Visit note: planetary gearbox for a packaging-machine rental firm

The customer rents carton erectors and labellers to food packers by the season. Machines come back knocked about, and his fitters swap stepper motors on site with hex keys. He needs a 12:1 planetary gearbox between motor and belt pulley, about 2,000 a year, at around 280 dollars each. He supplies the motors.

**Work**
- 44 N m at the output in steady running, 70 N m peak.
- The 44 N m must take no more than 3.82 N m from the motor.
- 8,000 hours at 44 N m and 100 rpm output, never regreased.
- The belt pulls 400 N at the middle of the shaft's length. Up to 500 N acts along the shaft, either way.
- Lost motion at the output: 0.2 degrees at most, or the labels wander.

**Fit**
- Machine side: 40 h7 pilot, 3 mm high; four M5 threads, 8 mm deep, on a 52 mm circle. Plain shaft 14 h7, 30 mm long, its tip 35 mm from the mounting face, with an M5 thread in the end. His pulleys clamp on.
- Motor side: NEMA 23 face, 38.1 mm pilot, four M4 threads on a 47.14 mm square. Motor shaft 6.35 mm, 21 mm long. Some newer motors have 8 mm shafts, and he wants that kept open.
- It slides into a 66 mm square tunnel, nothing sticking out. At most 135 mm from shaft tip to motor face.
- At most 1.25 kg, since it rides on a moving head.

**Surroundings**
- Carton dust and splashes: IP54 with the motor on.
- From -10 °C in winter storage to 60 °C on the body.

**Service**
- A motor change must not open the gears or let grease out.

## Design

I start with the torques. At a 70 N m peak the motor gives about 70 / (12 × 0.96) = 6.1 N m, and the fixed ring holds 70 − 70/12 = 64 N m. With the motor's own reaction added, the full 70 N m passes through the housing into the customer's plate. At 44 N m a loss-free gearbox takes 44/12 = 3.67 N m. The allowed 3.82 leaves 4% for all losses. The belt pulls 20 mm ahead of the mounting face, so the shaft's bearings carry a moment as well as a force.

**Twelve to one inside 66 mm**

One stage would be shortest. With a ring of 60 mm pitch diameter, the most the tunnel allows, the sun is 60/11 = 5.5 mm across and the planets 27.3 mm. Three such planets leave 1.07 mm between their pitch circles, but teeth of module 0.7 need 1.4 mm there. They collide, so I take two stages.

The split is 3:1 at the motor and 4:1 at the output. The other way round, the output planets would have 18 teeth and a root circle of 10.85 mm. The needle bearing I want there needs a 10.71 mm bore, which leaves no wall. With 24 teeth the root is 15.05 mm and the wall 2.17 mm.

A coarser ring for the output stage would ease its teeth, but needs a second broach and a joint between two rings. The price speaks against that, so I check whether one ring of 72 teeth, module 0.7, will do. Each output mesh carries 70 / (3 × 2 × 0.0168) = 694 N. Over 9.5 mm of face that is 694 / (9.5 × 0.7) = 104 MPa, times a form factor of about 3.3: roughly 350 MPa in the sun's root. Case-hardened 16MnCr5 endures about 860 MPa there, or 600 in the planets, whose teeth bend both ways. The suns have 36 and 24 teeth, the planets 18 and 24, all straight.

The ring is the housing too: tempered 42CrMo4 tube, 60 mm outside, turned and broached right through. Both end seats are 52.5 mm, just over the 52.15 mm root circle, so the broach passes. With an allowance for uneven load, I estimate 790 MPa on its flanks at rated torque, too much for tempered steel over a long life. A quench would distort so thin a tube, so it is gas nitrided 0.2 mm deep.

Plain planet bushes are cheap. At a friction of 0.1 the output planets alone would lose 3 × 0.1 × 873 N × 3.85 mm × 3 = 3.0 N m of 44, or 7%. They turn three times as fast on their pins as the output does. So the planets run on loose needles, on hardened 100Cr6 pins. Each output set has 7.8 kN of capacity for 873 N: (7.8/0.873)^(10/3) = 1,480 million turns, or 82,000 h at 300 rpm. Three together come to about 31,000 h.

An output pin held at one end would lean about 0.005 mm over the planet's 10 mm face at peak torque, more than the 0.004 mm of crowning on the teeth. It is therefore held in two cheeks. The shaft, front cheek and three posts are one piece of tempered 42CrMo4, and the rear cheek is a cover. With the cover off, washers and planets stack on standing pins. Half the peak torque passes through the cover: 35 N m / (3 × 18 mm) = 650 N on each spring pin, which bears 3.16 kN in single shear. The price of an open cage is that two hole patterns must agree within a 0.012 mm position zone.

Input pins see only 309 N, so they stand out from a single plate, the middle carrier. It has no bearing and centres itself in the gear meshes. The second sun's own teeth, shortened, press into it as a spline.

**A belt load on a short shaft**

The given 14 mm shaft sees 16 × 70,000 / (π × 14³) = 130 MPa in torsion and 22 MPa in bending at its shoulder, together √(22² + 3 × 130²) = 226 MPa against a yield point of about 650. In the circlip's groove the belt bends it at 18 MPa; tripled for the notch, that is 54 against an endurance of about 300.

Bearings 30 mm apart would carry the belt comfortably, but add 18.5 mm and bring the length to 137 mm. I set a sealed 6003 and an open 16003 with centres 11.5 mm apart, back to back, so their lines of force meet the axis further apart. A rib in the flange holds the outer rings and takes thrust both ways. A spacer between the inner rings is picked for 250 N of preload. Inward thrust goes through the shaft's circlip: 500 N on its groove wall is about 24 MPa.

The flange and the motor adapter are aluminium 6061. Together they hold about 104 cm³; in steel they would add 0.54 kg and break the mass limit. Both are turned from bar. At this volume a casting die would still leave every seat to be machined.

Aluminium in a steel ring loosens in the cold. At -10 °C the joint loses 52.5 × 11e-6 × 30 = 0.017 mm of a press that may be only 0.021 mm. So retaining compound goes in, and two 3 mm dowels in the seam carry the torque: 70 / (2 × 0.02625) = 1,330 N each, or 1,330 / (8.5 × 1.5) = 104 MPa on aluminium that yields at about 275. The press also squeezes the rear bearing's seat by about 0.02 mm, so that seat is bored larger and the housing goes on before the bearings.

**Changing motors without touching the grease**

A pinion on the motor's shaft would save a bearing, but every motor change would pull a greasy gear out of mesh. Instead the first sun is one piece with a hub in its own sealed 6003, which closes the gear room. The hub is 42CrMo4 with only the teeth and thrust face hardened, so its jaws stay springy. Two crossed slots make four jaws, and a slit steel ring with one M5 screw squeezes them. With an M4 I estimate a grip of 9.3 N m on the motor shaft at mean sizes, but only 4.5 N m with every clamp size at its loose limit, short of the 6.1 N m peak: closing the play takes the other 4.8. An M5 of the same strength class, by its stress area in mm², pulls 14.2 / 8.78 = 1.6 times as hard. Its ring has a wall of 8 mm where the M4's would have 7.5, and is (8/7.5)³ = 1.21 times as stiff. Taking 9.3 N m as the M4's whole pull, which errs low, the M5 keeps 1.6 × 9.3 − 1.21 × 4.8 = 9.1 N m at the loose limits. On faces not fully degreased it could fall a fifth, to 7.3 N m. The bore is 9 mm with a slit bush down to 6.35 mm; an 8 mm shaft needs only another bush. The key enters through a plugged hole in the adapter's side.

An O-ring seals the adapter's spigot ahead of its four radial screws, so no screw hole passes it. That leaves 0.85 mm of steel between screw hole and groove. Each screw carries about 60 N of motor torque, so I accept it. There are no cables, hoses or sensors.

Assembly starts at the front end. Dowels and housing go onto the flange, then the open bearing, then the filled cage. Spacer, front bearing, shim and circlip follow from outside. Next come the middle carrier with its planets, the grease and the O-ring. The adapter, with hub and clamp already in it, closes the unit. To change a motor, the fitter takes out the plug, slackens the clamp and undoes the motor's own four screws. On refitting, the clamp screw needs 9 N m, so he must bring a torque wrench too.

**Against the customer's list**

- Ratio: met, (1 + 72/36) × (1 + 72/24) = 12.
- Machine and motor faces: met, with pilot 40 mm, M5 on 52 mm, shaft 14 mm, recess 38.13 mm and M4 on 47.14 mm. The 8 mm shaft has room, with a bush of 0.5 mm wall still to be drawn and tested.
- Section and length: met, 60 mm square and 118.5 mm.
- Mass: met, 1.1 kg.
- 44 N m: to be tested. Ordinary NEMA 23 steppers give far less than 3.82 N m at 1,200 rpm, so his motors must be checked too. With every clamp size at its loose limit and faces not fully degreased, I estimate slip at 7.3 N m on the motor shaft, against 3.82.
- 70 N m: to be tested. In that same worst case the clamp has 7.3 N m against 6.1 N m. It is the weakest link, and first articles must prove it.
- 3.82 N m input: to be tested. I estimate 96.5% efficiency, or 3.80 N m, which leaves almost nothing in hand. The losses must be summed part by part before release.
- Lost motion: to be tested on every unit. At mean sizes it is 0.036/16.8 + 0.036/(18.9 × 4) rad = 0.15 degrees.
- Shaft loads and 8,000 h: to be tested. With belt pull and thrust together I estimate 27,000 h for the worst ball bearing and about 11,000 h for all bearings combined. Tooth life needs a bench run. The grease isn't chosen yet: its type, fill and life at 60 °C must be settled first.
- IP54 and temperature: to be tested. The model has no gasket under the motor's face; the bare joint must prove tight or get one. At 44 N m, 44 × 10.5 × (1/0.965 − 1) = 17 W turns to heat, mostly to leave through his plate, so the body's temperature must be worked out with plate and motor.
- Motor change with the gears closed: met.
- Price: not costed. One ring broach for both stages, straight teeth, the same sealed bearing at both ends and a sun that is its own spline serve it. Outside nitriding and honing, and the close pin holes, work against it.

design.py (build123d, millimetres) builds the pieces and their assembly, and ends with product, the parts list, where each made piece names the folder of its shop programs. Its other words: bodies: what moves as one, the first standing still; joins: how the copies of a body hold; joints: a tree, each at 0 in the pose drawn; flexible: thin and springy; couples: gears, screws, belts and cables; order: each copy with the way it comes from, and how far; show: about six seconds of the product at work; stands: false if it is held, hung or bolted down; mounted: what a wall, door or bench holds; carries: the load of its use; yearly: how many are made in a year; spec: the ratings, loads, sizes and flows of such a product; tolerances: datums, sizes and fits that matter, by piece. Part 1 of 2:

FILE: design.py
"""Two-stage planetary gearbox, size 60, 12:1, for a NEMA 23 stepper motor.

Every piece is built about z, which points from the output toward the motor.
"""
import math

from build123d import *


# ---- General
BODY_D = 60
EDGE = 0.2  # broken edges
LEAD = 0.5  # lead-in of bores and spigots
SMALL_LEAD = 0.3
STEEL_PRESS = 0.02  # interference of ground pins in holes reamed to H6
SLIP, CLAMP_PLAY = 0.03, 0.01  # play of spigots, and of the seat that the clamp draws shut
SLIT = 1  # slitting saw
RELIEF = 0.4  # a relief groove's diameter lies so far under its ground seat
REAM_STOCK, REAM_AIR = 0.2, 0.7  # a blind reamed hole is drilled so much smaller and deeper

# ---- Ball bearings, clearance C3: a sealed 6003-2RS at each end, an open 16003 in the gears' grease
BEARING_BORE, BEARING_D, BEARING_W = 17, 35, 10
OPEN_BEARING_W = 8
BEARING_CORNER = 0.3
BEARING_LAND = 20  # the inner ring's face, and the shoulders that bear on it
SEAL_D, SEAL_T, SEAL_SUNK = 32, 1.2, 0.2
SEAL_BEADS = (28.2, 22.6)  # the two shallow grooves in the rubber
SEAL_BEAD_W, SEAL_BEAD_DEEP, SEAL_LIP_GAP = 0.8, 0.3, 0.1
BALL_D, BALL_CIRCLE, BALLS, BALL_PLAY = 4.76, 26, 10, 0.02
RACE_GAP, RIBBON_W, RIBBON_T = 3.2, 2, 0.8
JOURNAL_D = BEARING_BORE + 0.01  # m5
OUTPUT_SEAT_D = BEARING_D - 0.02  # N6, with retaining compound; the input bearing's seat is H7
REAR_SEAT_D = BEARING_D - 0.01  # the open bearing's, as bored, +0.016/0: the housing's grip on the spigot closes it to N6

# The output pair stands back to back, its outer rings on a rib of the flange and its inner rings on a spacer.
# The spacer is picked in steps of 0.01 for 250 N of preload: 400 N on the shaft then moves the planets by 0.01.
RIB_D, RIB_W = 31, 2.5
SPACER_BORE = BEARING_BORE + 0.1
SHIM_T = 0.3  # under the shaft's circlip, picked last to leave it no play

# ---- Circlips DIN 471 17 x 1 and DIN 472 35 x 1.5
SHAFT_CLIP_T, SHAFT_GROOVE_D, SHAFT_GROOVE_W = 1, 16.2, 1.1
SHAFT_CLIP_B, SHAFT_CLIP_LUG, SHAFT_CLIP_LUG_W, SHAFT_CLIP_EYE, SHAFT_CLIP_GAP = 2.3, 3.8, 3.4, 1.7, 1.8
BORE_CLIP_T, BORE_GROOVE_D, BORE_GROOVE_W = 1.5, 37, 1.6
BORE_CLIP_B, BORE_CLIP_LUG, BORE_CLIP_EYE, BORE_CLIP_GAP = 3.4, 5.4, 2.5, 6.8

# ---- Gearing: one ring for both stages, 3:1 and then 4:1
# Suns and planets are honed after hardening, to ISO 1328 grade 6 with 0.004 of crowning, which isn't drawn
MODULE, PRESSURE_ANGLE = 0.7, 20
RING_TEETH, INPUT_SUN_TEETH, OUTPUT_SUN_TEETH = 72, 36, 24
INPUT_PLANET_TEETH = (RING_TEETH - INPUT_SUN_TEETH) // 2
OUTPUT_PLANET_TEETH = (RING_TEETH - OUTPUT_SUN_TEETH) // 2
INPUT_RATIO = 1 + RING_TEETH / INPUT_SUN_TEETH
OUTPUT_RATIO = 1 + RING_TEETH / OUTPUT_SUN_TEETH
RATIO = INPUT_RATIO * OUTPUT_RATIO
THINNING = 0.013  # off every finished tooth; with the needles' play the output has 0.15 degrees of backlash
PLANETS, FIRST_PLANET = 3, 30
INPUT_ORBIT = MODULE * (INPUT_SUN_TEETH + INPUT_PLANET_TEETH) / 2
OUTPUT_ORBIT = MODULE * (OUTPUT_SUN_TEETH + OUTPUT_PLANET_TEETH) / 2
RING_TIP_D = 49.3  # tips shortened to clear the roots of the small planets
RING_ROOT_D = MODULE * (RING_TEETH + 2.5)

# ---- Planets on a full complement of needles DIN 5402, on shouldered pins, with washers DIN 988
INPUT_PIN_D, INPUT_RACE_D, INPUT_NEEDLE_D, INPUT_NEEDLES, INPUT_PLANET_W = 4, 4.8, 1, 18, 6  # C = 3.2 kN for 194 N
OUTPUT_PIN_D, OUTPUT_RACE_D, OUTPUT_NEEDLE_D, OUTPUT_NEEDLES, OUTPUT_PLANET_W = 6, 7.7, 1.5, 19, 10  # C = 7.8 kN for 873 N
INPUT_WASHER_BORE, INPUT_WASHER_D, OUTPUT_WASHER_BORE, OUTPUT_WASHER_D = 5, 10, 8, 14
NEEDLE_PLAY, WASHER_T, WASHER_PLAY, END_FLOAT = 0.01, 0.2, 0.08, 0.1
PIN_HEAD_D, PIN_HEAD_T, PIN_FILLET = 9, 1, 0.15  # an input pin's head is its planet's rear thrust face
INPUT_PLANET_BORE = INPUT_RACE_D + 2 * INPUT_NEEDLE_D + NEEDLE_PLAY
OUTPUT_PLANET_BORE = OUTPUT_RACE_D + 2 * OUTPUT_NEEDLE_D + NEEDLE_PLAY
INPUT_WINDOW = INPUT_PLANET_W + WASHER_T + 2 * END_FLOAT
OUTPUT_WINDOW = OUTPUT_PLANET_W + 2 * (WASHER_T + END_FLOAT)

# ---- Output flange: pilot 40 h7, four M5 on a 52 circle
FLANGE_L = 13
PILOT_D, PILOT_H, PILOT_FILLET = 40, 3, 0.4
MOUNT_CIRCLE, MOUNT_HOLES, FIRST_MOUNT, MOUNT_THREAD, MOUNT_PITCH = 52, 4, 45, 5, 0.8
MOUNT_THREAD_L, MOUNT_DRILL_L = 9.2, 10.5  # 8 of full thread
BEARING_SUNK = 2.5  # below the pilot's face
SEAT_D = 52.5  # both ends of the housing, H6
FLANGE_PRESS, FLANGE_SPIGOT_L, NOSE_L = 0.05, 10, 3  # the nose slips in, the rest is pressed, wet with retaining compound
CAGE_ROOM_D = 46.5  # in the spigot's end
FLANGE_SPIGOT_D, NOSE_D = SEAT_D + FLANGE_PRESS, SEAT_D - SLIP
DOWELS, DOWEL_D, DOWEL_L = 2, 3, 16  # ISO 8734, as round keys in the seam of spigot and seat: they carry the ring's torque
DOWEL_OUT, DOWEL_AIR = 8.5, 0.3  # they find their grooves after the nose is in and before the spigot grips

# ---- Ring housing, nitrided, with four screws ISO 10642 M4x8
HOUSING_L = 46.5
SEAT_AIR = 0.3  # between a spigot's end and the teeth
SCREWS, SCREW_FROM_END = 4, 5.5
SCREW_D, SCREW_PITCH, SCREW_L, SCREW_HEAD_D, SCREW_KEY, SCREW_KEY_DEEP = 4, 0.7, 8, 8.96, 2.5, 1.8
SCREW_CLEAR_D, SCREW_SINK_D = 4.5, 9.4
SCREW_THREAD_L, SCREW_DRILL_L = 5.6, 6.7  # in the adapter's spigot
O_RING_CORD, O_RING_SQUEEZE = 1, 0.2  # it lies in the housing, ahead of the screws, so that no hole passes it
O_GROOVE_D, O_GROOVE_W, O_GROOVE_LAND = SEAT_D + 2 * (O_RING_CORD - O_RING_SQUEEZE), 1.3, 1.2

# ---- Motor adapter: NEMA 23 face, recess 38.1 +0.02/+0.05, four M4 on a 47.14 square
ADAPTER_L, ADAPTER_CORNER = 24, 3.5
ADAPTER_SPIGOT_D, ADAPTER_SPIGOT_L = SEAT_D - SLIP, 10.8
RAMP_D, RAMP_L = 51.8, 0.9  # 20 degrees, under the O-ring
PIN_ROOM_D, LIP_D, LIP_T, SEAT_PAST_CLIP = 48, 31, 1.4, 4.5
MOTOR_PILOT_D, MOTOR_SQUARE, MOTOR_THREAD_L, MOTOR_DRILL_L = 38.13, 47.14, 11, 13  # 10 of full thread
PLUG_D, PLUG_PITCH, PLUG_L, PLUG_HEAD_D, PLUG_KEY, PLUG_KEY_DEEP = 6, 1, 10, 13.44, 4, 2.7  # ISO 10642 M6x10
PLUG_THREAD_L, PLUG_SINK_D = 11.7, 13.6

# ---- Output shaft 14 h7 with centre hole DIN 332 M5, in one piece with the cage's front cheek and three posts
SHAFT_D, SHAFT_OUT, SHAFT_L, SHAFT_FILLET = 14, 35, 30, 1
CENTRE_D, CENTRE_ANGLE = 8, 60
CENTRE_THREAD_L, CENTRE_DRILL_L = 14, 17  # 12.5 of full thread
REAR_CENTRE_D, REAR_CENTRE_PILOT, REAR_CENTRE_L = 4.25, 2, 4  # DIN 332 A2, under the thrust disc
CAGE_D, CAGE_BORE, CHEEK, BAY_W = 45, 19, 3, 19.4  # the planets stand in bays between the posts
SHOULDER_L, RUNNING_GAP = 0.5, 0.6  # between faces that pass each other
DISC_D, DISC_BORE, DISC_T = 18.7, 5, 1

# ---- Cage cover: the rear cheek, held on each post by a screw ISO 10642 M3x8 and a spring pin ISO 8752 3 x 10
POST_RADIUS, POST_SPREAD = 18, 11  # screw and pin stand so many degrees to each side of the post's middle
COVER_SCREW_D, COVER_PITCH, COVER_SCREW_L, COVER_HEAD_D, COVER_KEY, COVER_KEY_DEEP = 3, 0.5, 8, 6.72, 2, 1.3
COVER_CLEAR_D, COVER_SINK_D, COVER_THREAD_L, COVER_DRILL_L = 3.4, 6.9, 6.5, 8
COVER_PIN_D, COVER_PIN_L = 3, 10
# Each planet pin is pressed into both cheeks: their holes are held so closely that any cover goes onto any shaft's three pins
PIN_HOLE_FIT, PIN_HOLE_POSITION = "H6", 0.012  # the zone's diameter

# ---- Middle carrier, with the output stage's sun splined into it
CARRIER_D, CARRIER_T = 47, 4
CARRIER_FLOAT = 0.25  # each way, between the thrust disc and the input sun
GREASE_HOLE_D, GREASE_HOLE_AT = 8, 16
SPLINE_D, SPLINE_BORE, SPLINE_PRESS = 17, 15.8, 0.04  # the sun's own teeth, shortened
SUN_BORE, BOSS_D, BOSS_H = 6, 11, 0.25

# ---- Input: the sun in one piece with its slotted hub, clamp ring, bush for the motor's 6.35 shaft
INPUT_SUN_W, INPUT_SUN_L, COLLAR_FILLET = 6.5, 37.8, 0.8
HUB_BORE, HUB_BORE_L = 9, 23  # takes a motor's shaft up to 26 long
HUB_PAST_CLIP, NECK_D, CLAMP_SEAT_D = 3, 13, 12
HUB_SLOT_L, HUB_SLOT_ANGLES = 17, (0, 90)  # two crossed cuts leave four slender jaws, which bend easily onto the bush
SLEEVE_FIT, HUB_BORE_FIT, BUSH_BORE_FIT = "js7", "H8", "H7"  # outsides and bores of hub and bush, gauged before they are slit
WIRE_D, WIRE_GAP, WIRE_GROOVE_R, WIRE_FROM_END = 1, 3, 0.6, 1.5  # snap ring DIN 7993 A12: it keeps the loose clamp under its plug
CLAMP_D, CLAMP_W, CLAMP_SCREW_AT, CLAMP_HEAD_SEAT, CLAMP_SPOT_D = 28, 11, 9.7, 4.5, 9.2
CLAMP_SCREW_D, CLAMP_PITCH, CLAMP_CLEAR_D = 5, 0.8, 5.5
CLAMP_SCREW_L, CLAMP_HEAD_D, CLAMP_KEY, CLAMP_KEY_DEEP = 12, 8.5, 4, 2.5  # ISO 4762 M5x12, 12.9, 9 N m
BALANCE_D, BALANCE_AT, BALANCE_ANGLES = 4, 10, (31, 120)
MOTOR_SHAFT_D, BUSH_L, BUSH_COLLAR_D, BUSH_COLLAR_L = 6.35, 18, 11.5, 1
BUSH_SPRING = 0.05  # the slit bush is so much over size, inside and out: it closes to size in the hub, and stays there

# ---- Stations along the axis, from the flange's mounting face
AT_FRONT_BEARING = BEARING_SUNK - PILOT_H
AT_SHIM = AT_FRONT_BEARING - SHIM_T
AT_RIB = AT_FRONT_BEARING + BEARING_W
AT_REAR_BEARING = AT_RIB + RIB_W
AT_SHOULDER = AT_REAR_BEARING + OPEN_BEARING_W
AT_CAGE = AT_SHOULDER + SHOULDER_L
AT_OUTPUT_WINDOW = AT_CAGE + CHEEK
AT_COVER = AT_OUTPUT_WINDOW + OUTPUT_WINDOW
AT_CAGE_END = AT_COVER + CHEEK
AT_OUTPUT_SUN = AT_OUTPUT_WINDOW + CARRIER_FLOAT + BOSS_H
AT_CARRIER = AT_CAGE_END + RUNNING_GAP
AT_INPUT_WINDOW = AT_CARRIER + CARRIER_T
AT_INPUT_SUN = AT_INPUT_WINDOW + BOSS_H + CARRIER_FLOAT
AT_LIP = AT_INPUT_WINDOW + INPUT_WINDOW + PIN_HEAD_T + RUNNING_GAP
AT_INPUT_BEARING = AT_LIP + LIP_T
AT_HUB_END = AT_INPUT_SUN + INPUT_SUN_L
AT_WIRE = AT_HUB_END - WIRE_FROM_END
AT_CLAMP = AT_WIRE - WIRE_GROOVE_R - CLAMP_W
AT_ADAPTER = FLANGE_L + HOUSING_L
AT_SCREWS = AT_ADAPTER - SCREW_FROM_END

# ---- Lengths that follow, each in its own piece
FLANGE_END = FLANGE_L + FLANGE_SPIGOT_L
TEETH_FROM, TEETH_TO = FLANGE_SPIGOT_L + SEAT_AIR, HOUSING_L - ADAPTER_SPIGOT_L - SEAT_AIR
HOUSING_O_GROOVE = TEETH_TO + O_GROOVE_LAND
ADAPTER_FLOOR, ADAPTER_LIP = AT_LIP - AT_ADAPTER, AT_INPUT_BEARING - AT_ADAPTER
ADAPTER_GROOVE = ADAPTER_LIP + BEARING_W
ADAPTER_ROOM = ADAPTER_GROOVE + SEAT_PAST_CLIP
ADAPTER_PLUG = AT_CLAMP + CLAMP_W / 2 - AT_ADAPTER
SHAFT_GROOVE, SHAFT_SHOULDER = SHAFT_OUT + AT_SHIM - SHAFT_CLIP_T, SHAFT_OUT + AT_SHOULDER
SHAFT_CAGE, SHAFT_WINDOW, SHAFT_END = SHAFT_OUT + AT_CAGE, SHAFT_OUT + AT_OUTPUT_WINDOW, SHAFT_OUT + AT_COVER
OUTPUT_SUN_W = AT_CARRIER - AT_OUTPUT_SUN
HUB_COLLAR, HUB_CLAMP, HUB_WIRE = AT_INPUT_BEARING - AT_INPUT_SUN, AT_CLAMP - AT_INPUT_SUN, AT_WIRE - AT_INPUT_SUN
HUB_GROOVE = HUB_COLLAR + BEARING_W
HUB_NECK = HUB_GROOVE + HUB_PAST_CLIP
FIRST_POST = FIRST_PLANET + 180 / PLANETS

ON_BASE = (Align.CENTER, Align.CENTER, Align.MIN)
UNDER_TOP = (Align.CENTER, Align.CENTER, Align.MAX)


# ---- Sketches and selectors that the pieces share
def polar(radius, angle):
    return radius * math.cos(math.radians(angle)), radius * math.sin(math.radians(angle))


def spaced(count, first=0):
    return [first + 360 / count * k for k in range(count)]


def half_section(*corners):
    """The sketch of a turned piece, from corners given as (diameter, z)."""
    with BuildSketch(Plane.XZ) as section:
        with BuildLine():
            Polyline([(d / 2, z) for d, z in corners], close=True)
        make_face()
    return section.sketch


def rims(piece, *places):
    """The circular edges at each (diameter, z)."""
    circles = piece.edges().filter_by(GeomType.CIRCLE)
    return [e for e in circles for d, z in places if abs(2 * e.radius - d) < 1e-4 and (e.arc_center - Vector(0, 0, z)).length < 1e-4]


def drilled(d, depth):
    """Half section of a blind hole down from z = 0, with the drill's point."""
    return [(0, 0), (d, 0), (d, -depth), (0, -depth - d / 2 / math.tan(math.radians(70)))]


def tapped(d, pitch, thread_l, drill_l):
    """Half section of a blind tapped hole down from z = 0."""
    return [(0, 0), (d, 0), (d, -thread_l), (d - pitch, -thread_l), *drilled(round(d - pitch, 1), drill_l)[2:]]


def reamed(d, depth):
    """Half section of a blind reamed hole down from z = 0."""
    return [(0, 0), (d, 0), (d, -depth), (d - REAM_STOCK, -depth), *drilled(d - REAM_STOCK, depth + REAM_AIR)[2:]]


def led_in(corners):
    """Such a half section, with a chamfer at its mouth."""
    d = corners[1][0]
    return [(0, 0), (d + 2 * SMALL_LEAD, 0), (d, -SMALL_LEAD), *corners[2:]]


def bore_tool(corners):
    """The room of such a hole."""
    with BuildPart() as room:
        revolve(half_section(*corners), Axis.Z)
    return room.part


def tip_d(teeth):
    return MODULE * (teeth + 2)


def flank(teeth, inner_d, outer_d, thinning, points=5):
    """Radius and half angle of an involute tooth, from inner_d to outer_d."""
    pitch_r, alpha = MODULE * teeth / 2, math.radians(PRESSURE_ANGLE)
    base_r = pitch_r * math.cos(alpha)
    at_base = (math.pi * MODULE / 2 - thinning) / (2 * pitch_r) + math.tan(alpha) - alpha
    first, last = (math.sqrt(max((d / 2 / base_r) ** 2 - 1, 0)) for d in (inner_d, outer_d))
    rolls = [math.sqrt(first**2 + (last**2 - first**2) * (k / (points - 1)) ** 1.5) for k in range(points)]
    return [(base_r * math.hypot(1, t), math.degrees(at_base - t + math.atan(t))) for t in rolls]


def toothed(teeth, side, root_d, first=0):
    """The sketch of a wheel whose teeth have that flank, the first centred at that angle."""
    pitch = 360 / teeth
    rising, falling = [(r, -a) for r, a in side], side[::-1]
    tooth = [*rising, (side[-1][0], 0), *falling, (root_d / 2, pitch / 2)]
    points = [polar(r, first + pitch * k + a) for k in range(teeth) for r, a in tooth]
    arcs = [Edge.make_three_point_arc(*three) for three in zip(points[::2], points[1::2], points[2::2] + points[:1])]
    return Face(Wire(arcs))


def hobbed(teeth):
    """What the hob leaves of a blank."""
    return toothed(teeth, flank(teeth, MODULE * (teeth - 2), tip_d(teeth) + EDGE, THINNING), MODULE * (teeth - 2.5))


RING_BROACH = (RING_TEETH, RING_TIP_D - EDGE, RING_ROOT_D, -THINNING)
SPLINE_BROACH = (OUTPUT_SUN_TEETH, SPLINE_BORE - STEEL_PRESS, SPLINE_D, THINNING - STEEL_PRESS / 2)
RING_FIRST_GAP = 180 / RING_TEETH


# ---- Housing pieces
def make_output_flange():
    nose = FLANGE_END - NOSE_L
    with BuildPart() as flange:
        revolve(half_section(
            (OUTPUT_SEAT_D, -PILOT_H), (PILOT_D, -PILOT_H), (PILOT_D, 0), (BODY_D, 0), (BODY_D, FLANGE_L),
            (FLANGE_SPIGOT_D, FLANGE_L), (FLANGE_SPIGOT_D, nose), (NOSE_D, nose + LEAD), (NOSE_D, FLANGE_END),
            (CAGE_ROOM_D, FLANGE_END), (CAGE_ROOM_D, AT_SHOULDER), (REAR_SEAT_D, AT_SHOULDER),
            (REAR_SEAT_D, AT_REAR_BEARING), (RIB_D, AT_REAR_BEARING), (RIB_D, AT_RIB), (OUTPUT_SEAT_D, AT_RIB)), Axis.Z)
        fillet(rims(flange, (PILOT_D, 0)), PILOT_FILLET)
        chamfer(rims(flange, (BODY_D, 0), (PILOT_D, -PILOT_H)), EDGE)
        chamfer(rims(flange, (OUTPUT_SEAT_D, -PILOT_H), (CAGE_ROOM_D, FLANGE_END)), SMALL_LEAD)
        chamfer(rims(flange, (NOSE_D, FLANGE_END), (REAR_SEAT_D, AT_SHOULDER)), LEAD)
        mount_hole = bore_tool(led_in(tapped(MOUNT_THREAD, MOUNT_PITCH, MOUNT_THREAD_L, MOUNT_DRILL_L)))
        with Locations(Rot(180, 0, 0)), PolarLocations(MOUNT_CIRCLE / 2, MOUNT_HOLES, FIRST_MOUNT):
            add(mount_hole, mode=Mode.SUBTRACT)
        dowel_hole = bore_tool(reamed(DOWEL_D, FLANGE_SPIGOT_L + DOWEL_L - DOWEL_OUT))
        with Locations((0, 0, FLANGE_END)), PolarLocations(SEAT_D / 2, DOWELS):
            add(dowel_hole, mode=Mode.SUBTRACT)
    return flange.part


def make_ring_housing():
    gaps = toothed(RING_TEETH, flank(*RING_BROACH), RING_BROACH[1], RING_FIRST_GAP)
    with BuildPart() as housing:
        revolve(half_section(
            (SEAT_D, 0), (BODY_D, 0), (BODY_D, HOUSING_L), (SEAT_D, HOUSING_L), (SEAT_D, TEETH_TO),
            (RING_TIP_D, TEETH_TO), (RING_TIP_D, TEETH_FROM), (SEAT_D, TEETH_FROM)), Axis.Z)
        chamfer(rims(housing, (BODY_D, HOUSING_L), (SEAT_D, 0)), SMALL_LEAD)
        chamfer(rims(housing, (RING_TIP_D, TEETH_FROM), (RING_TIP_D, TEETH_TO), (SEAT_D, HOUSING_L)), LEAD)
        with Locations((0, 0, HOUSING_O_GROOVE)):
            Cylinder(O_GROOVE_D / 2, O_GROOVE_W, align=ON_BASE, mode=Mode.SUBTRACT)
        extrude(gaps, HOUSING_L, mode=Mode.SUBTRACT)
        with Locations((0, 0, HOUSING_L - SCREW_FROM_END)), PolarLocations(BODY_D / 2, SCREWS), Locations(Rot(0, 90, 0)):
            CounterSinkHole(SCREW_CLEAR_D / 2, SCREW_SINK_D / 2, (BODY_D - RING_TIP_D) / 2, 90)
        dowel_groove = bore_tool(led_in(reamed(DOWEL_D + SLIP, DOWEL_OUT + DOWEL_AIR)))
        with Locations(Rot(180, 0, 0)), PolarLocations(SEAT_D / 2, DOWELS):
            add(dowel_groove, mode=Mode.SUBTRACT)
    return housing.part


def make_motor_adapter():
    with BuildPart() as adapter:
        with BuildSketch() as square:
            Rectangle(BODY_D, BODY_D)
            chamfer(square.vertices(), ADAPTER_CORNER)
        extrude(amount=ADAPTER_L)
        revolve(half_section(
            (0, 0), (ADAPTER_SPIGOT_D, 0), (ADAPTER_SPIGOT_D, RAMP_L - ADAPTER_SPIGOT_L), (RAMP_D, -ADAPTER_SPIGOT_L),
            (0, -ADAPTER_SPIGOT_L)), Axis.Z)
        revolve(half_section(
            (0, -ADAPTER_SPIGOT_L), (PIN_ROOM_D, -ADAPTER_SPIGOT_L), (PIN_ROOM_D, ADAPTER_FLOOR), (LIP_D, ADAPTER_FLOOR),
            (LIP_D, ADAPTER_LIP), (BEARING_D, ADAPTER_LIP), (BEARING_D, ADAPTER_ROOM), (MOTOR_PILOT_D, ADAPTER_ROOM),
            (MOTOR_PILOT_D, ADAPTER_L), (0, ADAPTER_L)), Axis.Z, mode=Mode.SUBTRACT)
        chamfer(rims(adapter, (BEARING_D, ADAPTER_ROOM), (MOTOR_PILOT_D, ADAPTER_L)), LEAD)
        with Locations((0, 0, ADAPTER_GROOVE)):
            Cylinder(BORE_GROOVE_D / 2, BORE_GROOVE_W, align=ON_BASE, mode=Mode.SUBTRACT)
        motor_hole = bore_tool(tapped(SCREW_D, SCREW_PITCH, MOTOR_THREAD_L, MOTOR_DRILL_L))
        with Locations((0, 0, ADAPTER_L)), GridLocations(MOTOR_SQUARE, MOTOR_SQUARE, 2, 2):
            add(motor_hole, mode=Mode.SUBTRACT)
        screw_hole = bore_tool(tapped(SCREW_D, SCREW_PITCH, SCREW_THREAD_L, SCREW_DRILL_L))
        with Locations((0, 0, -SCREW_FROM_END)), PolarLocations(ADAPTER_SPIGOT_D / 2, SCREWS), Locations(Rot(0, 90, 0)):
            add(screw_hole, mode=Mode.SUBTRACT)
        with Locations(Pos(-BODY_D / 2, -CLAMP_SCREW_AT, ADAPTER_PLUG) * Rot(0, -90, 0)):  # the key's way to the clamp screw
            CounterSinkHole(PLUG_D / 2, PLUG_SINK_D / 2, PLUG_THREAD_L, 90)
            Cylinder((PLUG_D - PLUG_PITCH) / 2, BODY_D / 2, align=UNDER_TOP, mode=Mode.SUBTRACT)
    return adapter.part


# ---- Output stage
def make_output_shaft():
    taper, floor = 2 * math.tan(math.radians(CENTRE_ANGLE / 2)), SHAFT_WINDOW - DISC_T
    with BuildPart() as shaft:
        revolve(half_section(
            (0, 0), (SHAFT_D, 0), (SHAFT_D, SHAFT_L), (JOURNAL_D, SHAFT_L),
            (JOURNAL_D, SHAFT_GROOVE), (SHAFT_GROOVE_D, SHAFT_GROOVE),
            (SHAFT_GROOVE_D, SHAFT_GROOVE + SHAFT_GROOVE_W), (JOURNAL_D, SHAFT_GROOVE + SHAFT_GROOVE_W),
            (JOURNAL_D, SHAFT_SHOULDER - SHAFT_GROOVE_W), (BEARING_BORE - RELIEF, SHAFT_SHOULDER - SHAFT_GROOVE_W),
            (BEARING_BORE - RELIEF, SHAFT_SHOULDER), (BEARING_LAND, SHAFT_SHOULDER), (BEARING_LAND, SHAFT_CAGE),
            (CAGE_D, SHAFT_CAGE), (CAGE_D, SHAFT_END), (CAGE_BORE, SHAFT_END), (CAGE_BORE, floor), (0, floor)), Axis.Z)
        fillet(rims(shaft, (SHAFT_D, SHAFT_L)), SHAFT_FILLET)
        chamfer(rims(shaft, (SHAFT_D, 0), (CAGE_D, SHAFT_CAGE)), LEAD)
        chamfer(rims(shaft, (JOURNAL_D, SHAFT_L), (CAGE_D, SHAFT_END)), SMALL_LEAD)
        Cone(CENTRE_D / 2, 0, CENTRE_D / taper, align=ON_BASE, mode=Mode.SUBTRACT)
        centre_hole = bore_tool(tapped(MOUNT_THREAD, MOUNT_PITCH, CENTRE_THREAD_L, CENTRE_DRILL_L))
        add(centre_hole, rotation=(180, 0, 0), mode=Mode.SUBTRACT)
        rear_centre = bore_tool(drilled(REAR_CENTRE_PILOT, REAR_CENTRE_L))
        with Locations((0, 0, floor)):
            Cone(0, REAR_CENTRE_D / 2, REAR_CENTRE_D / taper, align=UNDER_TOP, mode=Mode.SUBTRACT)
            add(rear_centre, mode=Mode.SUBTRACT)
        with Locations((0, 0, SHAFT_WINDOW)):
            with PolarLocations(CAGE_D / 2, PLANETS, FIRST_PLANET):
                Box(CAGE_D, BAY_W, OUTPUT_WINDOW, align=ON_BASE, mode=Mode.SUBTRACT)
            with PolarLocations(OUTPUT_ORBIT, PLANETS, FIRST_PLANET):
                CounterSinkHole(OUTPUT_PIN_D / 2, OUTPUT_PIN_D / 2 + SMALL_LEAD, CHEEK + LEAD, 90)
        screw_hole = bore_tool(led_in(tapped(COVER_SCREW_D, COVER_PITCH, COVER_THREAD_L, COVER_DRILL_L)))
        pin_hole = bore_tool(led_in(drilled(COVER_PIN_D, COVER_PIN_L - CHEEK + LEAD)))
        for hole, side in ((screw_hole, -1), (pin_hole, 1)):
            with Locations((0, 0, SHAFT_END)), PolarLocations(POST_RADIUS, PLANETS, FIRST_POST + side * POST_SPREAD):
                add(hole, mode=Mode.SUBTRACT)
    return shaft.part


def make_cage_cover():
    with BuildPart() as cover:
        revolve(half_section((CAGE_BORE, 0), (CAGE_D, 0), (CAGE_D, CHEEK), (CAGE_BORE, CHEEK)), Axis.Z)
        chamfer(cover.edges().filter_by(GeomType.CIRCLE), SMALL_LEAD)
        with PolarLocations(OUTPUT_ORBIT, PLANETS, FIRST_PLANET), Locations(Rot(180, 0, 0)):
            CounterSinkHole(OUTPUT_PIN_D / 2, OUTPUT_PIN_D / 2 + SMALL_LEAD, CHEEK + LEAD, 90)
        with Locations((0, 0, CHEEK)):
            with PolarLocations(POST_RADIUS, PLANETS, FIRST_POST - POST_SPREAD):
                CounterSinkHole(COVER_CLEAR_D / 2, COVER_SINK_D / 2, CHEEK + LEAD, 90)
            with PolarLocations(POST_RADIUS, PLANETS, FIRST_POST + POST_SPREAD):
                CounterSinkHole(COVER_PIN_D / 2, COVER_PIN_D / 2 + SMALL_LEAD, CHEEK + LEAD, 90)
    return cover.part


def make_bearing_spacer():
    with BuildPart() as spacer:
        revolve(half_section((SPACER_BORE, 0), (BEARING_LAND, 0), (BEARING_LAND, RIB_W), (SPACER_BORE, RIB_W)), Axis.Z)
        chamfer(rims(spacer, (SPACER_BORE, 0), (SPACER_BORE, RIB_W)), SMALL_LEAD)
    return spacer.part


def planet(teeth, bore, width):
    outline = hobbed(teeth)
    with BuildPart() as gear:
        revolve(half_section((bore, 0), (tip_d(teeth), 0), (tip_d(teeth), width), (bore, width)), Axis.Z)
        chamfer(rims(gear, (tip_d(teeth), 0), (tip_d(teeth), width)), SMALL_LEAD)
        chamfer(rims(gear, (bore, 0), (bore, width)), EDGE)
        extrude(outline, width, mode=Mode.INTERSECT)
    return gear.part


def make_output_planet():
    return planet(OUTPUT_PLANET_TEETH, OUTPUT_PLANET_BORE, OUTPUT_PLANET_W)


def make_output_pin():
    seat, shoulder, end = OUTPUT_PIN_D + STEEL_PRESS, CHEEK + OUTPUT_WINDOW, 2 * CHEEK + OUTPUT_WINDOW
    with BuildPart() as pin:
        revolve(half_section(
            (0, 0), (seat, 0), (seat, CHEEK), (OUTPUT_RACE_D, CHEEK), (OUTPUT_RACE_D, shoulder), (seat, shoulder), (seat, end), (0, end)), Axis.Z)
        fillet(rims(pin, (seat, CHEEK), (seat, shoulder)), PIN_FILLET)
        chamfer(rims(pin, (seat, 0), (seat, end)), SMALL_LEAD)
    return pin.part


def make_output_sun():
    tip, spline, end = tip_d(OUTPUT_SUN_TEETH), SPLINE_D + SPLINE_PRESS, OUTPUT_SUN_W + CARRIER_T
    outline = hobbed(OUTPUT_SUN_TEETH)
    with BuildPart() as sun:
        revolve(half_section(
            (SUN_BORE, -BOSS_H), (BOSS_D, -BOSS_H), (BOSS_D, 0), (tip, 0), (tip, OUTPUT_SUN_W), (spline, OUTPUT_SUN_W),
            (spline, end), (BOSS_D, end), (BOSS_D, end + BOSS_H), (SUN_BORE, end + BOSS_H)), Axis.Z)
        chamfer(rims(sun, (tip, 0), (spline, end), (SUN_BORE, -BOSS_H), (SUN_BORE, end + BOSS_H)), SMALL_LEAD)
        extrude(Pos(0, 0, -BOSS_H) * outline, end + 2 * BOSS_H, mode=Mode.INTERSECT)
    return sun.part


def flat_ring(d, bore, thickness):
    with BuildPart() as ring:
        with BuildSketch():
            Circle(d / 2)
            Circle(bore / 2, mode=Mode.SUBTRACT)
        extrude(amount=thickness)
    return ring.part


def make_thrust_disc():
    return flat_ring(DISC_D, DISC_BORE, DISC_T)


# ---- Input stage
def make_middle_carrier():
    spline = toothed(OUTPUT_SUN_TEETH, flank(*SPLINE_BROACH), SPLINE_BROACH[1] - EDGE)
    with BuildPart() as carrier:
        revolve(half_section((SPLINE_BORE, 0), (CARRIER_D, 0), (CARRIER_D, CARRIER_T), (SPLINE_BORE, CARRIER_T)), Axis.Z)
        chamfer(carrier.edges().filter_by(GeomType.CIRCLE), SMALL_LEAD)
        extrude(spline, CARRIER_T, mode=Mode.SUBTRACT)
        with Locations((0, 0, CARRIER_T)):
            with PolarLocations(INPUT_ORBIT, PLANETS, FIRST_PLANET):
                CounterSinkHole(INPUT_PIN_D / 2, INPUT_PIN_D / 2 + EDGE, CARRIER_T + 1, 90)
            with PolarLocations(GREASE_HOLE_AT, PLANETS, FIRST_POST):
                Hole(GREASE_HOLE_D / 2)
    return carrier.part


def make_input_planet():
    return planet(INPUT_PLANET_TEETH, INPUT_PLANET_BORE, INPUT_PLANET_W)


def make_input_pin():
    seat, head = INPUT_PIN_D + STEEL_PRESS, CARRIER_T + INPUT_WINDOW
    end = head + PIN_HEAD_T
    with BuildPart() as pin:
        revolve(half_section(
            (0, 0), (seat, 0), (seat, CARRIER_T), (INPUT_RACE_D, CARRIER_T), (INPUT_RACE_D, head), (PIN_HEAD_D, head),
            (PIN_HEAD_D, end), (0, end)), Axis.Z)
        fillet(rims(pin, (seat, CARRIER_T), (INPUT_RACE_D, head)), PIN_FILLET)
        chamfer(rims(pin, (seat, 0), (PIN_HEAD_D, end)), SMALL_LEAD)
    return pin.part


def make_input_sun():
    tip, seat, end = tip_d(INPUT_SUN_TEETH), CLAMP_SEAT_D - CLAMP_PLAY, INPUT_SUN_L
    outline = hobbed(INPUT_SUN_TEETH)
    with BuildPart() as sun:
        revolve(half_section(
            (0, 0), (tip, 0), (tip, INPUT_SUN_W), (BEARING_LAND, INPUT_SUN_W), (BEARING_LAND, HUB_COLLAR),
            (BEARING_BORE - RELIEF, HUB_COLLAR), (BEARING_BORE - RELIEF, HUB_COLLAR + SHAFT_GROOVE_W),
            (JOURNAL_D, HUB_COLLAR + SHAFT_GROOVE_W), (JOURNAL_D, HUB_GROOVE), (SHAFT_GROOVE_D, HUB_GROOVE),
            (SHAFT_GROOVE_D, HUB_GROOVE + SHAFT_GROOVE_W), (JOURNAL_D, HUB_GROOVE + SHAFT_GROOVE_W), (JOURNAL_D, HUB_NECK),
            (NECK_D, HUB_NECK), (NECK_D, HUB_CLAMP), (seat, HUB_CLAMP), (seat, end), (0, end)), Axis.Z)
        fillet(rims(sun, (BEARING_LAND, INPUT_SUN_W)), COLLAR_FILLET)
        chamfer(rims(sun, (tip, 0), (tip, INPUT_SUN_W), (JOURNAL_D, HUB_NECK), (seat, end)), SMALL_LEAD)
        extrude(outline, end, mode=Mode.INTERSECT)
        with Locations((0, 0, HUB_WIRE)):
            Torus((CLAMP_SEAT_D - WIRE_D) / 2 + WIRE_GROOVE_R, WIRE_GROOVE_R, mode=Mode.SUBTRACT)
        bore = bore_tool(led_in(reamed(HUB_BORE, HUB_BORE_L)))
        with Locations((0, 0, end)):
            add(bore, mode=Mode.SUBTRACT)
            with Locations(*[Rot(0, 0, a) for a in HUB_SLOT_ANGLES]):
                Box(SLIT, BEARING_LAND, HUB_SLOT_L, align=UNDER_TOP, mode=Mode.SUBTRACT)
    return sun.part


def make_clamp_ring():
    with BuildPart() as ring:
        revolve(half_section((CLAMP_SEAT_D, 0), (CLAMP_D, 0), (CLAMP_D, CLAMP_W), (CLAMP_SEAT_D, CLAMP_W)), Axis.Z)
        chamfer(ring.edges().filter_by(GeomType.CIRCLE), SMALL_LEAD)
        Box(SLIT, CLAMP_D, CLAMP_W, align=(Align.CENTER, Align.MAX, Align.MIN), mode=Mode.SUBTRACT)
        with Locations(Pos(0, -CLAMP_SCREW_AT, CLAMP_W / 2) * Rot(0, -90, 0)):
            Cylinder(CLAMP_SCREW_D / 2, CLAMP_D, align=UNDER_TOP, mode=Mode.SUBTRACT)  # M5 beyond the slit
            Cylinder(CLAMP_CLEAR_D / 2, CLAMP_D, align=ON_BASE, mode=Mode.SUBTRACT)
            with Locations((0, 0, CLAMP_HEAD_SEAT)):
                Cylinder(CLAMP_SPOT_D / 2, CLAMP_D, align=ON_BASE, mode=Mode.SUBTRACT)
        with Locations(*[(*polar(BALANCE_AT, a), CLAMP_W) for a in BALANCE_ANGLES]):  # balance the slit and the screw
            Hole(BALANCE_D / 2)
    return ring.part


def make_reducing_bush():
    d, bore, collar = HUB_BORE + BUSH_SPRING, MOTOR_SHAFT_D + BUSH_SPRING, BUSH_L - BUSH_COLLAR_L
    with BuildPart() as bush:
        revolve(half_section((bore, 0), (d, 0), (d, collar), (BUSH_COLLAR_D, collar), (BUSH_COLLAR_D, BUSH_L), (bore, BUSH_L)), Axis.Z)
        chamfer(rims(bush, (d, 0), (bore, 0)), SMALL_LEAD)
        chamfer(rims(bush, (bore, BUSH_L)), LEAD)
        Box(SLIT, BUSH_COLLAR_D, BUSH_L, align=(Align.CENTER, Align.MAX, Align.MIN), mode=Mode.SUBTRACT)
    return bush.part


# ---- Bought parts
def bearing_ring(back_d, shoulder_d, recess_d):
    """A ring from its fitted face to its raceway, recessed at both ends for the seals."""
    recess = SEAL_SUNK + SEAL_T
    with BuildPart() as ring:
        revolve(half_section(
            (back_d, 0), (recess_d, 0), (recess_d, recess), (shoulder_d, recess), (shoulder_d, BEARING_W - recess),
            (recess_d, BEARING_W - recess), (recess_d, BEARING_W), (back_d, BEARING_W)), Axis.Z)
        fillet(rims(ring, (back_d, 0), (back_d, BEARING_W)), BEARING_CORNER)
        with Locations((0, 0, BEARING_W / 2)):
            Torus(BALL_CIRCLE / 2, BALL_D / 2 + BALL_PLAY, mode=Mode.SUBTRACT)
    return ring.part


def make_bearing_outer_ring():
    return bearing_ring(BEARING_D, BALL_CIRCLE + RACE_GAP, SEAL_D)


def make_bearing_inner_ring():
    return bearing_ring(BEARING_BORE, BALL_CIRCLE - RACE_GAP, BEARING_LAND)


def open_ring(back_d, shoulder_d):
    with BuildPart() as ring:
        revolve(half_section((back_d, 0), (shoulder_d, 0), (shoulder_d, OPEN_BEARING_W), (back_d, OPEN_BEARING_W)), Axis.Z)
        fillet(rims(ring, (back_d, 0), (back_d, OPEN_BEARING_W)), BEARING_CORNER)
        with Locations((0, 0, OPEN_BEARING_W / 2)):
            Torus(BALL_CIRCLE / 2, BALL_D / 2 + BALL_PLAY, mode=Mode.SUBTRACT)
    return ring.part


def make_open_bearing_outer_ring():
    return open_ring(BEARING_D, BALL_CIRCLE + RACE_GAP)


def make_open_bearing_inner_ring():
    return open_ring(BEARING_BORE, BALL_CIRCLE - RACE_GAP)


def caged_balls(width):
    with BuildPart() as balls:
        with Locations((0, 0, width / 2)):
            Cylinder((BALL_CIRCLE + RIBBON_W) / 2, RIBBON_T)
            Cylinder((BALL_CIRCLE - RIBBON_W) / 2, RIBBON_T, mode=Mode.SUBTRACT)
            with PolarLocations(BALL_CIRCLE / 2, BALLS):
                Sphere(BALL_D / 2)
    return balls.part


def make_bearing_balls():
    return caged_balls(BEARING_W)


def make_open_bearing_balls():
    return caged_balls(OPEN_BEARING_W)


def make_bearing_seal():
    lip, heel = BEARING_LAND + SEAL_LIP_GAP, BALL_CIRCLE - RACE_GAP
    with BuildPart() as seal:
        revolve(half_section((lip, 0), (SEAL_D, 0), (SEAL_D, SEAL_T), (heel + 1, SEAL_T), (lip, SEAL_T / 2)), Axis.Z)
        for d in SEAL_BEADS:
            revolve(half_section((d - SEAL_BEAD_W, 0), (d + SEAL_BEAD_W, 0), (d, SEAL_BEAD_DEEP)), Axis.Z, mode=Mode.SUBTRACT)
    return seal.part


def needle_set(race_d, needle_d, needles, planet_w):
    """Loose needles, drawn as one with the grease that holds them in the planet's bore"""
    middle, length = (race_d + needle_d + NEEDLE_PLAY / 2) / 2, planet_w - EDGE
    with BuildPart() as ring:
        with Locations((0, 0, planet_w / 2)):
            Cylinder(middle + needle_d / 6, length - EDGE)
            Cylinder(middle - needle_d / 6, length, mode=Mode.SUBTRACT)
            with PolarLocations(middle, needles):
                Cylinder(needle_d / 2, length)
    return ring.part


def make_output_needle_set():
    return needle_set(OUTPUT_RACE_D, OUTPUT_NEEDLE_D, OUTPUT_NEEDLES, OUTPUT_PLANET_W)


def make_input_needle_set():
    return needle_set(INPUT_RACE_D, INPUT_NEEDLE_D, INPUT_NEEDLES, INPUT_PLANET_W)


def make_output_washer():
    return flat_ring(OUTPUT_WASHER_D, OUTPUT_WASHER_BORE + WASHER_PLAY, WASHER_T)


def make_input_washer():
    return flat_ring(INPUT_WASHER_D, INPUT_WASHER_BORE + WASHER_PLAY, WASHER_T)


def make_bearing_shim():
    return flat_ring(BEARING_LAND, BEARING_BORE + WASHER_PLAY, SHIM_T)


def make_o_ring():
    """As it sits, crowded into its groove."""
    with BuildPart() as ring:
        Torus((SEAT_D + O_GROOVE_D) / 4, O_RING_CORD / 2)
    return ring.part


def make_snap_ring():
    gap = 2 * math.degrees(math.asin(WIRE_GAP / CLAMP_SEAT_D))
    with BuildPart() as ring:
        Torus(CLAMP_SEAT_D / 2, WIRE_D / 2, major_angle=360 - gap, rotation=(0, 0, gap / 2), align=None)
    return ring.part


def make_shaft_circlip():
    """Its gap is at -y."""
    inner, across = SHAFT_GROOVE_D / 2, (SHAFT_CLIP_GAP + SHAFT_CLIP_LUG_W) / 2
    with BuildPart() as clip:
        with BuildSketch() as flat:
            with Locations((0, 0.2 * SHAFT_CLIP_B)):
                Circle(inner + 0.8 * SHAFT_CLIP_B)
            with Locations((-across, -0.6 * inner), (across, -0.6 * inner)):
                Rectangle(SHAFT_CLIP_LUG_W, inner + SHAFT_CLIP_LUG, align=(Align.CENTER, Align.MAX))
            Circle(inner + SHAFT_CLIP_LUG, mode=Mode.INTERSECT)
            Circle(inner, mode=Mode.SUBTRACT)
            Rectangle(SHAFT_CLIP_GAP, inner + 2 * SHAFT_CLIP_LUG, align=(Align.CENTER, Align.MAX), mode=Mode.SUBTRACT)
            fillet(flat.vertices(), 0.15 * SHAFT_CLIP_B)
            down = math.sqrt((inner + SHAFT_CLIP_LUG - SHAFT_CLIP_EYE) ** 2 - across**2)
            with Locations((-across, -down), (across, -down)):
                Circle(SHAFT_CLIP_EYE / 2, mode=Mode.SUBTRACT)
        extrude(amount=SHAFT_CLIP_T)
    return clip.part


def make_bore_circlip():
    outer = BORE_GROOVE_D / 2
    reach, across = outer - BORE_CLIP_LUG + BORE_CLIP_EYE, BORE_CLIP_GAP / 2 + BORE_CLIP_EYE
    turn = math.asin(across / reach)
    with BuildPart() as clip:
        with BuildSketch() as flat:
            Circle(outer + BORE_CLIP_B)
            with Locations((0, -0.2 * BORE_CLIP_B)):
                Circle(outer - 0.8 * BORE_CLIP_B, mode=Mode.SUBTRACT)
            with Locations(Rot(0, 0, math.degrees(turn))), Locations((-BORE_CLIP_GAP / 4, -outer)):
                Rectangle(2 * BORE_CLIP_EYE + BORE_CLIP_GAP / 2, 2 * BORE_CLIP_LUG)
            mirror(about=Plane.YZ)
            Circle(outer, mode=Mode.INTERSECT)
            Rectangle(BORE_CLIP_GAP, 2 * outer, align=(Align.CENTER, Align.MAX), mode=Mode.SUBTRACT)
            fillet(flat.vertices(), 0.2 * BORE_CLIP_B)
            with Locations(*[(side * across, -reach * math.cos(turn)) for side in (-1, 1)]):
                Circle(BORE_CLIP_EYE / 2, mode=Mode.SUBTRACT)
        extrude(amount=BORE_CLIP_T)
    return clip.part


def make_cover_pin():
    """ISO 8752, as it sits in its hole, its slot in the line of the load."""
    wall, slot = 0.2 * COVER_PIN_D, 0.12 * COVER_PIN_D
    with BuildPart() as pin:
        Cylinder(COVER_PIN_D / 2, COVER_PIN_L)
        chamfer(pin.edges().filter_by(GeomType.CIRCLE), wall / 2)
        Hole(COVER_PIN_D / 2 - wall)
        with Locations((0, -COVER_PIN_D / 2)):
            Box(slot, COVER_PIN_D, COVER_PIN_L, mode=Mode.SUBTRACT)
    return pin.part


def make_dowel():
    with BuildPart() as pin:
        Cylinder(DOWEL_D / 2, DOWEL_L, align=ON_BASE)
        chamfer(pin.edges().filter_by(GeomType.CIRCLE), EDGE)
    return pin.part


def socket_screw(corners, top, key, key_deep):
    with BuildPart() as screw:
        revolve(half_section(*corners), Axis.Z)
        with BuildSketch(Plane.XY.offset(top)):
            RegularPolygon(key / 2, 6, major_radius=False)
        extrude(amount=-key_deep, mode=Mode.SUBTRACT)
    return screw.part


def screw_tip(d, pitch, length):
    return [(d, 0.6 * pitch - length), (d - 1.2 * pitch, -length), (0, -length)]


def countersunk_screw(d, pitch, length, head_d, key, key_deep):
    head = [(0, 0), (head_d, 0), (d, (d - head_d) / 2)]
    return socket_screw(head + screw_tip(d, pitch, length), 0, key, key_deep)


def make_adapter_screw():
    return countersunk_screw(SCREW_D, SCREW_PITCH, SCREW_L, SCREW_HEAD_D, SCREW_KEY, SCREW_KEY_DEEP)


def make_cover_screw():
    return countersunk_screw(COVER_SCREW_D, COVER_PITCH, COVER_SCREW_L, COVER_HEAD_D, COVER_KEY, COVER_KEY_DEEP)

def make_clamp_screw():
    d = CLAMP_SCREW_D
    head = [(0, d), (0.9 * CLAMP_HEAD_D, d), (CLAMP_HEAD_D, 0.9 * d), (CLAMP_HEAD_D, 0), (d, 0)]
    return socket_screw(head + screw_tip(d, CLAMP_PITCH, CLAMP_SCREW_L), d, CLAMP_KEY, CLAMP_KEY_DEEP)


def make_access_plug():
    return countersunk_screw(PLUG_D, PLUG_PITCH, PLUG_L, PLUG_HEAD_D, PLUG_KEY, PLUG_KEY_DEEP)


# ---- Places: the axis runs along +y, the flange's mounting face lies in y = 0
def at(station):
    return Pos(0, station, BODY_D / 2) * Rot(-90, 0, 0)


def around(station, radius, angles, spin=0):
    return [at(station) * Rot(0, 0, a) * Pos(radius, 0, 0) * Rot(0, 0, spin) for a in angles]


PLANET_ANGLES, SCREW_ANGLES = spaced(PLANETS, FIRST_PLANET), spaced(SCREWS)
COVER_SCREW_ANGLES, COVER_PIN_ANGLES = spaced(PLANETS, FIRST_POST - POST_SPREAD), spaced(PLANETS, FIRST_POST + POST_SPREAD)
BEARING_STATIONS = (AT_FRONT_BEARING, AT_INPUT_BEARING)
SEAL_PLACES = [p for s in BEARING_STATIONS for p in (at(s + SEAL_SUNK), at(s + BEARING_W - SEAL_SUNK) * Rot(180, 0, 0))]
OUTPUT_PLANET_PLACES = around(AT_OUTPUT_WINDOW + WASHER_T + END_FLOAT, OUTPUT_ORBIT, PLANET_ANGLES, 180 / OUTPUT_PLANET_TEETH)
INPUT_PLANET_PLACES = around(AT_INPUT_WINDOW + WASHER_T + END_FLOAT, INPUT_ORBIT, PLANET_ANGLES, 180 / INPUT_PLANET_TEETH)
OUTPUT_WASHER_PLACES = [p for s in (AT_OUTPUT_WINDOW, AT_COVER - WASHER_T) for p in around(s, OUTPUT_ORBIT, PLANET_ANGLES)]
COVER_SCREW_PLACES = around(AT_CAGE_END - (COVER_SINK_D - COVER_HEAD_D) / 2, POST_RADIUS, COVER_SCREW_ANGLES)
SCREW_PLACES = [p * Rot(0, 90, 0) for p in around(AT_SCREWS, (BODY_D - SCREW_SINK_D + SCREW_HEAD_D) / 2, SCREW_ANGLES)]
CLAMP_LINE = at(AT_CLAMP + CLAMP_W / 2) * Pos(0, -CLAMP_SCREW_AT, 0) * Rot(0, -90, 0)

if __name__ == "__main__":
    outer_ring, inner_ring, balls, seal = make_bearing_outer_ring(), make_bearing_inner_ring(), make_bearing_balls(), make_bearing_seal()
    shaft_circlip, dowel, adapter_screw = make_shaft_circlip(), make_dowel(), make_adapter_screw()
    output_planet, output_pin, input_planet, input_pin = make_output_planet(), make_output_pin(), make_input_planet(), make_input_pin()
    output_needles, input_needles = make_output_needle_set(), make_input_needle_set()
    output_washer, input_washer, cover_screw, cover_pin = make_output_washer(), make_input_washer(), make_cover_screw(), make_cover_pin()
    assembly = Compound(children=[
        at(0) * make_output_flange(),  # Output flange-1
        at(FLANGE_L) * make_ring_housing(),  # Ring housing-1
        at(AT_ADAPTER) * make_motor_adapter(),  # Motor adapter-1
        at(FLANGE_L + HOUSING_O_GROOVE + O_GROOVE_W / 2) * make_o_ring(),  # O-ring-1
        *[place * dowel for place in around(FLANGE_L + DOWEL_OUT - DOWEL_L, SEAT_D / 2, spaced(DOWELS))],  # Dowel
        *[place * adapter_screw for place in SCREW_PLACES],  # Adapter screw
        CLAMP_LINE * Pos(0, 0, (BODY_D - PLUG_SINK_D + PLUG_HEAD_D) / 2) * make_access_plug(),  # Access plug-1
        *[at(s) * outer_ring for s in BEARING_STATIONS],  # Bearing outer ring
        *[at(s) * inner_ring for s in BEARING_STATIONS],  # Bearing inner ring
        *[at(s) * balls for s in BEARING_STATIONS],  # Bearing balls
        *[place * seal for place in SEAL_PLACES],  # Bearing seal
        at(AT_REAR_BEARING) * make_open_bearing_outer_ring(),  # Open bearing outer ring-1
        at(AT_REAR_BEARING) * make_open_bearing_inner_ring(),  # Open bearing inner ring-1
        at(AT_REAR_BEARING) * make_open_bearing_balls(),  # Open bearing balls-1
        at(AT_INPUT_BEARING + BEARING_W) * make_bore_circlip(),  # Bore circlip-1
        *[at(s) * Rot(0, 0, -90) * shaft_circlip for s in (AT_SHIM - SHAFT_CLIP_T, AT_INPUT_BEARING + BEARING_W)],  # Shaft circlip
        at(AT_SHIM) * make_bearing_shim(),  # Bearing shim-1
        at(AT_RIB) * make_bearing_spacer(),  # Bearing spacer-1
        at(-SHAFT_OUT) * make_output_shaft(),  # Output shaft-1
        *[place * output_pin for place in around(AT_CAGE, OUTPUT_ORBIT, PLANET_ANGLES)],  # Output pin
        *[place * output_planet for place in OUTPUT_PLANET_PLACES],  # Output planet
        *[place * output_needles for place in OUTPUT_PLANET_PLACES],  # Output needle set
        *[place * output_washer for place in OUTPUT_WASHER_PLACES],  # Output washer
        at(AT_COVER) * make_cage_cover(),  # Cage cover-1
        *[place * cover_screw for place in COVER_SCREW_PLACES],  # Cover screw
        *[place * cover_pin for place in around(AT_CAGE_END - COVER_PIN_L / 2, POST_RADIUS, COVER_PIN_ANGLES)],  # Cover pin
        at(AT_OUTPUT_WINDOW - DISC_T) * make_thrust_disc(),  # Thrust disc-1
        at(AT_OUTPUT_SUN) * make_output_sun(),  # Output sun-1
        at(AT_CARRIER) * make_middle_carrier(),  # Middle carrier-1
        *[place * input_pin for place in around(AT_CARRIER, INPUT_ORBIT, PLANET_ANGLES)],  # Input pin
        *[place * input_planet for place in INPUT_PLANET_PLACES],  # Input planet
        *[place * input_needles for place in INPUT_PLANET_PLACES],  # Input needle set
        *[place * input_washer for place in around(AT_INPUT_WINDOW, INPUT_ORBIT, PLANET_ANGLES)],  # Input washer
        at(AT_INPUT_SUN) * make_input_sun(),  # Input sun-1
        at(AT_CLAMP) * make_clamp_ring(),  # Clamp ring-1
        CLAMP_LINE * Pos(0, 0, CLAMP_HEAD_SEAT) * make_clamp_screw(),  # Clamp screw-1
        at(AT_WIRE) * make_snap_ring(),  # Snap ring-1
        at(AT_HUB_END + BUSH_COLLAR_L - BUSH_L) * make_reducing_bush(),  # Reducing bush-1
    ])


# ---- The product. It is sold without a motor: no drives, cables or boards
# Its life's fill of grease goes in before the motor side, and isn't drawn
FRONT, REAR = [0, -1, 0], [0, 1, 0]
EACH = range(1, PLANETS + 1)
BALL_BEARING = "deep groove ball bearing 6003-2RS C3, 17 x 35 x 10"
OPEN_BEARING = "deep groove ball bearing 16003 C3, open, 17 x 35 x 8"


def made(folder, material, finish):
    return {"folder": folder, "material": material, "finish": finish}


def bought(name, material, finish, grams):
    return {"bought": name, "material": material, "finish": finish, "grams": grams}


def copies(name, count):
    return [f"{name}-{k}" for k in range(1, count + 1)]


def outward(angle):
    x, y = polar(1, angle)
    return [x, 0, -y]


def put(names, way=None, travel=0):
    names = [names] if isinstance(names, str) else names
    return {"put": names, "from": way, "travel": travel} if way else {"put": names}


def bearing(k):
    return [f"Bearing outer ring-{k}", f"Bearing inner ring-{k}", f"Bearing balls-{k}", f"Bearing seal-{2 * k - 1}", f"Bearing seal-{2 * k}"]


def loaded(stage, k, way):
    """A planet's needles are greased into its bore round a loading sleeve, which its pin pushes out."""
    name = f"{stage.lower()} planet {k}"
    return [{"group": name, "steps": [put(f"{stage} planet-{k}"), put(f"{stage} needle set-{k}", way, 15)]}, put(f"@{name}", way, 15)]


def hinge(name, on, moves, place):
    return {"name": name, "type": "hinge", "on": on, "moves": moves, "at": list(place.position), "axis": REAR}


def pin_holes(z):
    return [[*polar(OUTPUT_ORBIT, a), z] for a in PLANET_ANGLES]


def close_holes(holes):
    return [{"at": hole, "size": PIN_HOLE_FIT, "position": PIN_HOLE_POSITION, "ra": 0.8} for hole in holes]


def clamped_wall(d, bore, bore_fit, z):
    """The outside and the bore of a sleeve that the clamp squeezes, between its slits."""
    return [{"at": [*polar(d / 2, 45), z], "size": SLEEVE_FIT}, {"at": [0, 0, z], "d": bore, "size": bore_fit}]


SHAFT_PIN_HOLES, COVER_PIN_HOLES = pin_holes(SHAFT_WINDOW - CHEEK / 2), pin_holes(CHEEK / 2)
ON_JOURNAL, ON_POST = [JOURNAL_D / 2, 0, SHAFT_OUT + AT_RIB], polar(POST_RADIUS, FIRST_POST)
ON_SPIGOT = [0, FLANGE_SPIGOT_D / 2, FLANGE_L + (FLANGE_SPIGOT_L - NOSE_L) / 2]
ON_FRONT_SEAT, ON_REAR_SEAT = [0, OUTPUT_SEAT_D / 2, AT_RIB - BEARING_W / 2], [0, REAR_SEAT_D / 2, AT_SHOULDER - OPEN_BEARING_W / 2]

product = {
    "name": "Planetary gearbox, size 60, 12:1, for a 57 mm stepper motor",
    "yearly": 2000,
    "pieces": {
        "Output flange": made("output_flange", "aluminium 6061-T6", "aluminium"),
        "Ring housing": made("ring_housing", "alloy steel 42CrMo4", "blackened steel"),
        "Motor adapter": made("motor_adapter", "aluminium 6061-T6", "aluminium"),
        "Output shaft": made("output_shaft", "alloy steel 42CrMo4", "ground steel"),
        "Cage cover": made("cage_cover", "alloy steel 42CrMo4", "steel"),
        "Bearing spacer": made("bearing_spacer", "alloy steel 42CrMo4", "ground steel"),
        "Output pin": made("output_pin", "bearing steel 100Cr6", "ground steel"),
        "Output planet": made("output_planet", "case-hardening steel 16MnCr5", "steel"),
        "Output sun": made("output_sun", "case-hardening steel 16MnCr5", "steel"),
        "Thrust disc": made("thrust_disc", "spring steel", "steel"),
        "Middle carrier": made("middle_carrier", "alloy steel 42CrMo4", "steel"),
        "Input pin": made("input_pin", "bearing steel 100Cr6", "ground steel"),
        "Input planet": made("input_planet", "case-hardening steel 16MnCr5", "steel"),
        "Input sun": made("input_sun", "alloy steel 42CrMo4", "steel"),
        "Clamp ring": made("clamp_ring", "alloy steel 42CrMo4", "blackened steel"),
        "Reducing bush": made("reducing_bush", "free-cutting steel 11SMnPb30", "steel"),
        "Bearing outer ring": bought(BALL_BEARING, "bearing steel 100Cr6", "ground steel", 19),
        "Bearing inner ring": bought(BALL_BEARING, "bearing steel 100Cr6", "ground steel", 11.5),
        "Bearing balls": bought(BALL_BEARING, "bearing steel 100Cr6", "bright steel", 6),
        "Bearing seal": bought(BALL_BEARING, "rubber NBR", "black rubber", 1.2),
        "Open bearing outer ring": bought(OPEN_BEARING, "bearing steel 100Cr6", "ground steel", 16.5),
        "Open bearing inner ring": bought(OPEN_BEARING, "bearing steel 100Cr6", "ground steel", 10),
        "Open bearing balls": bought(OPEN_BEARING, "bearing steel 100Cr6", "bright steel", 6),
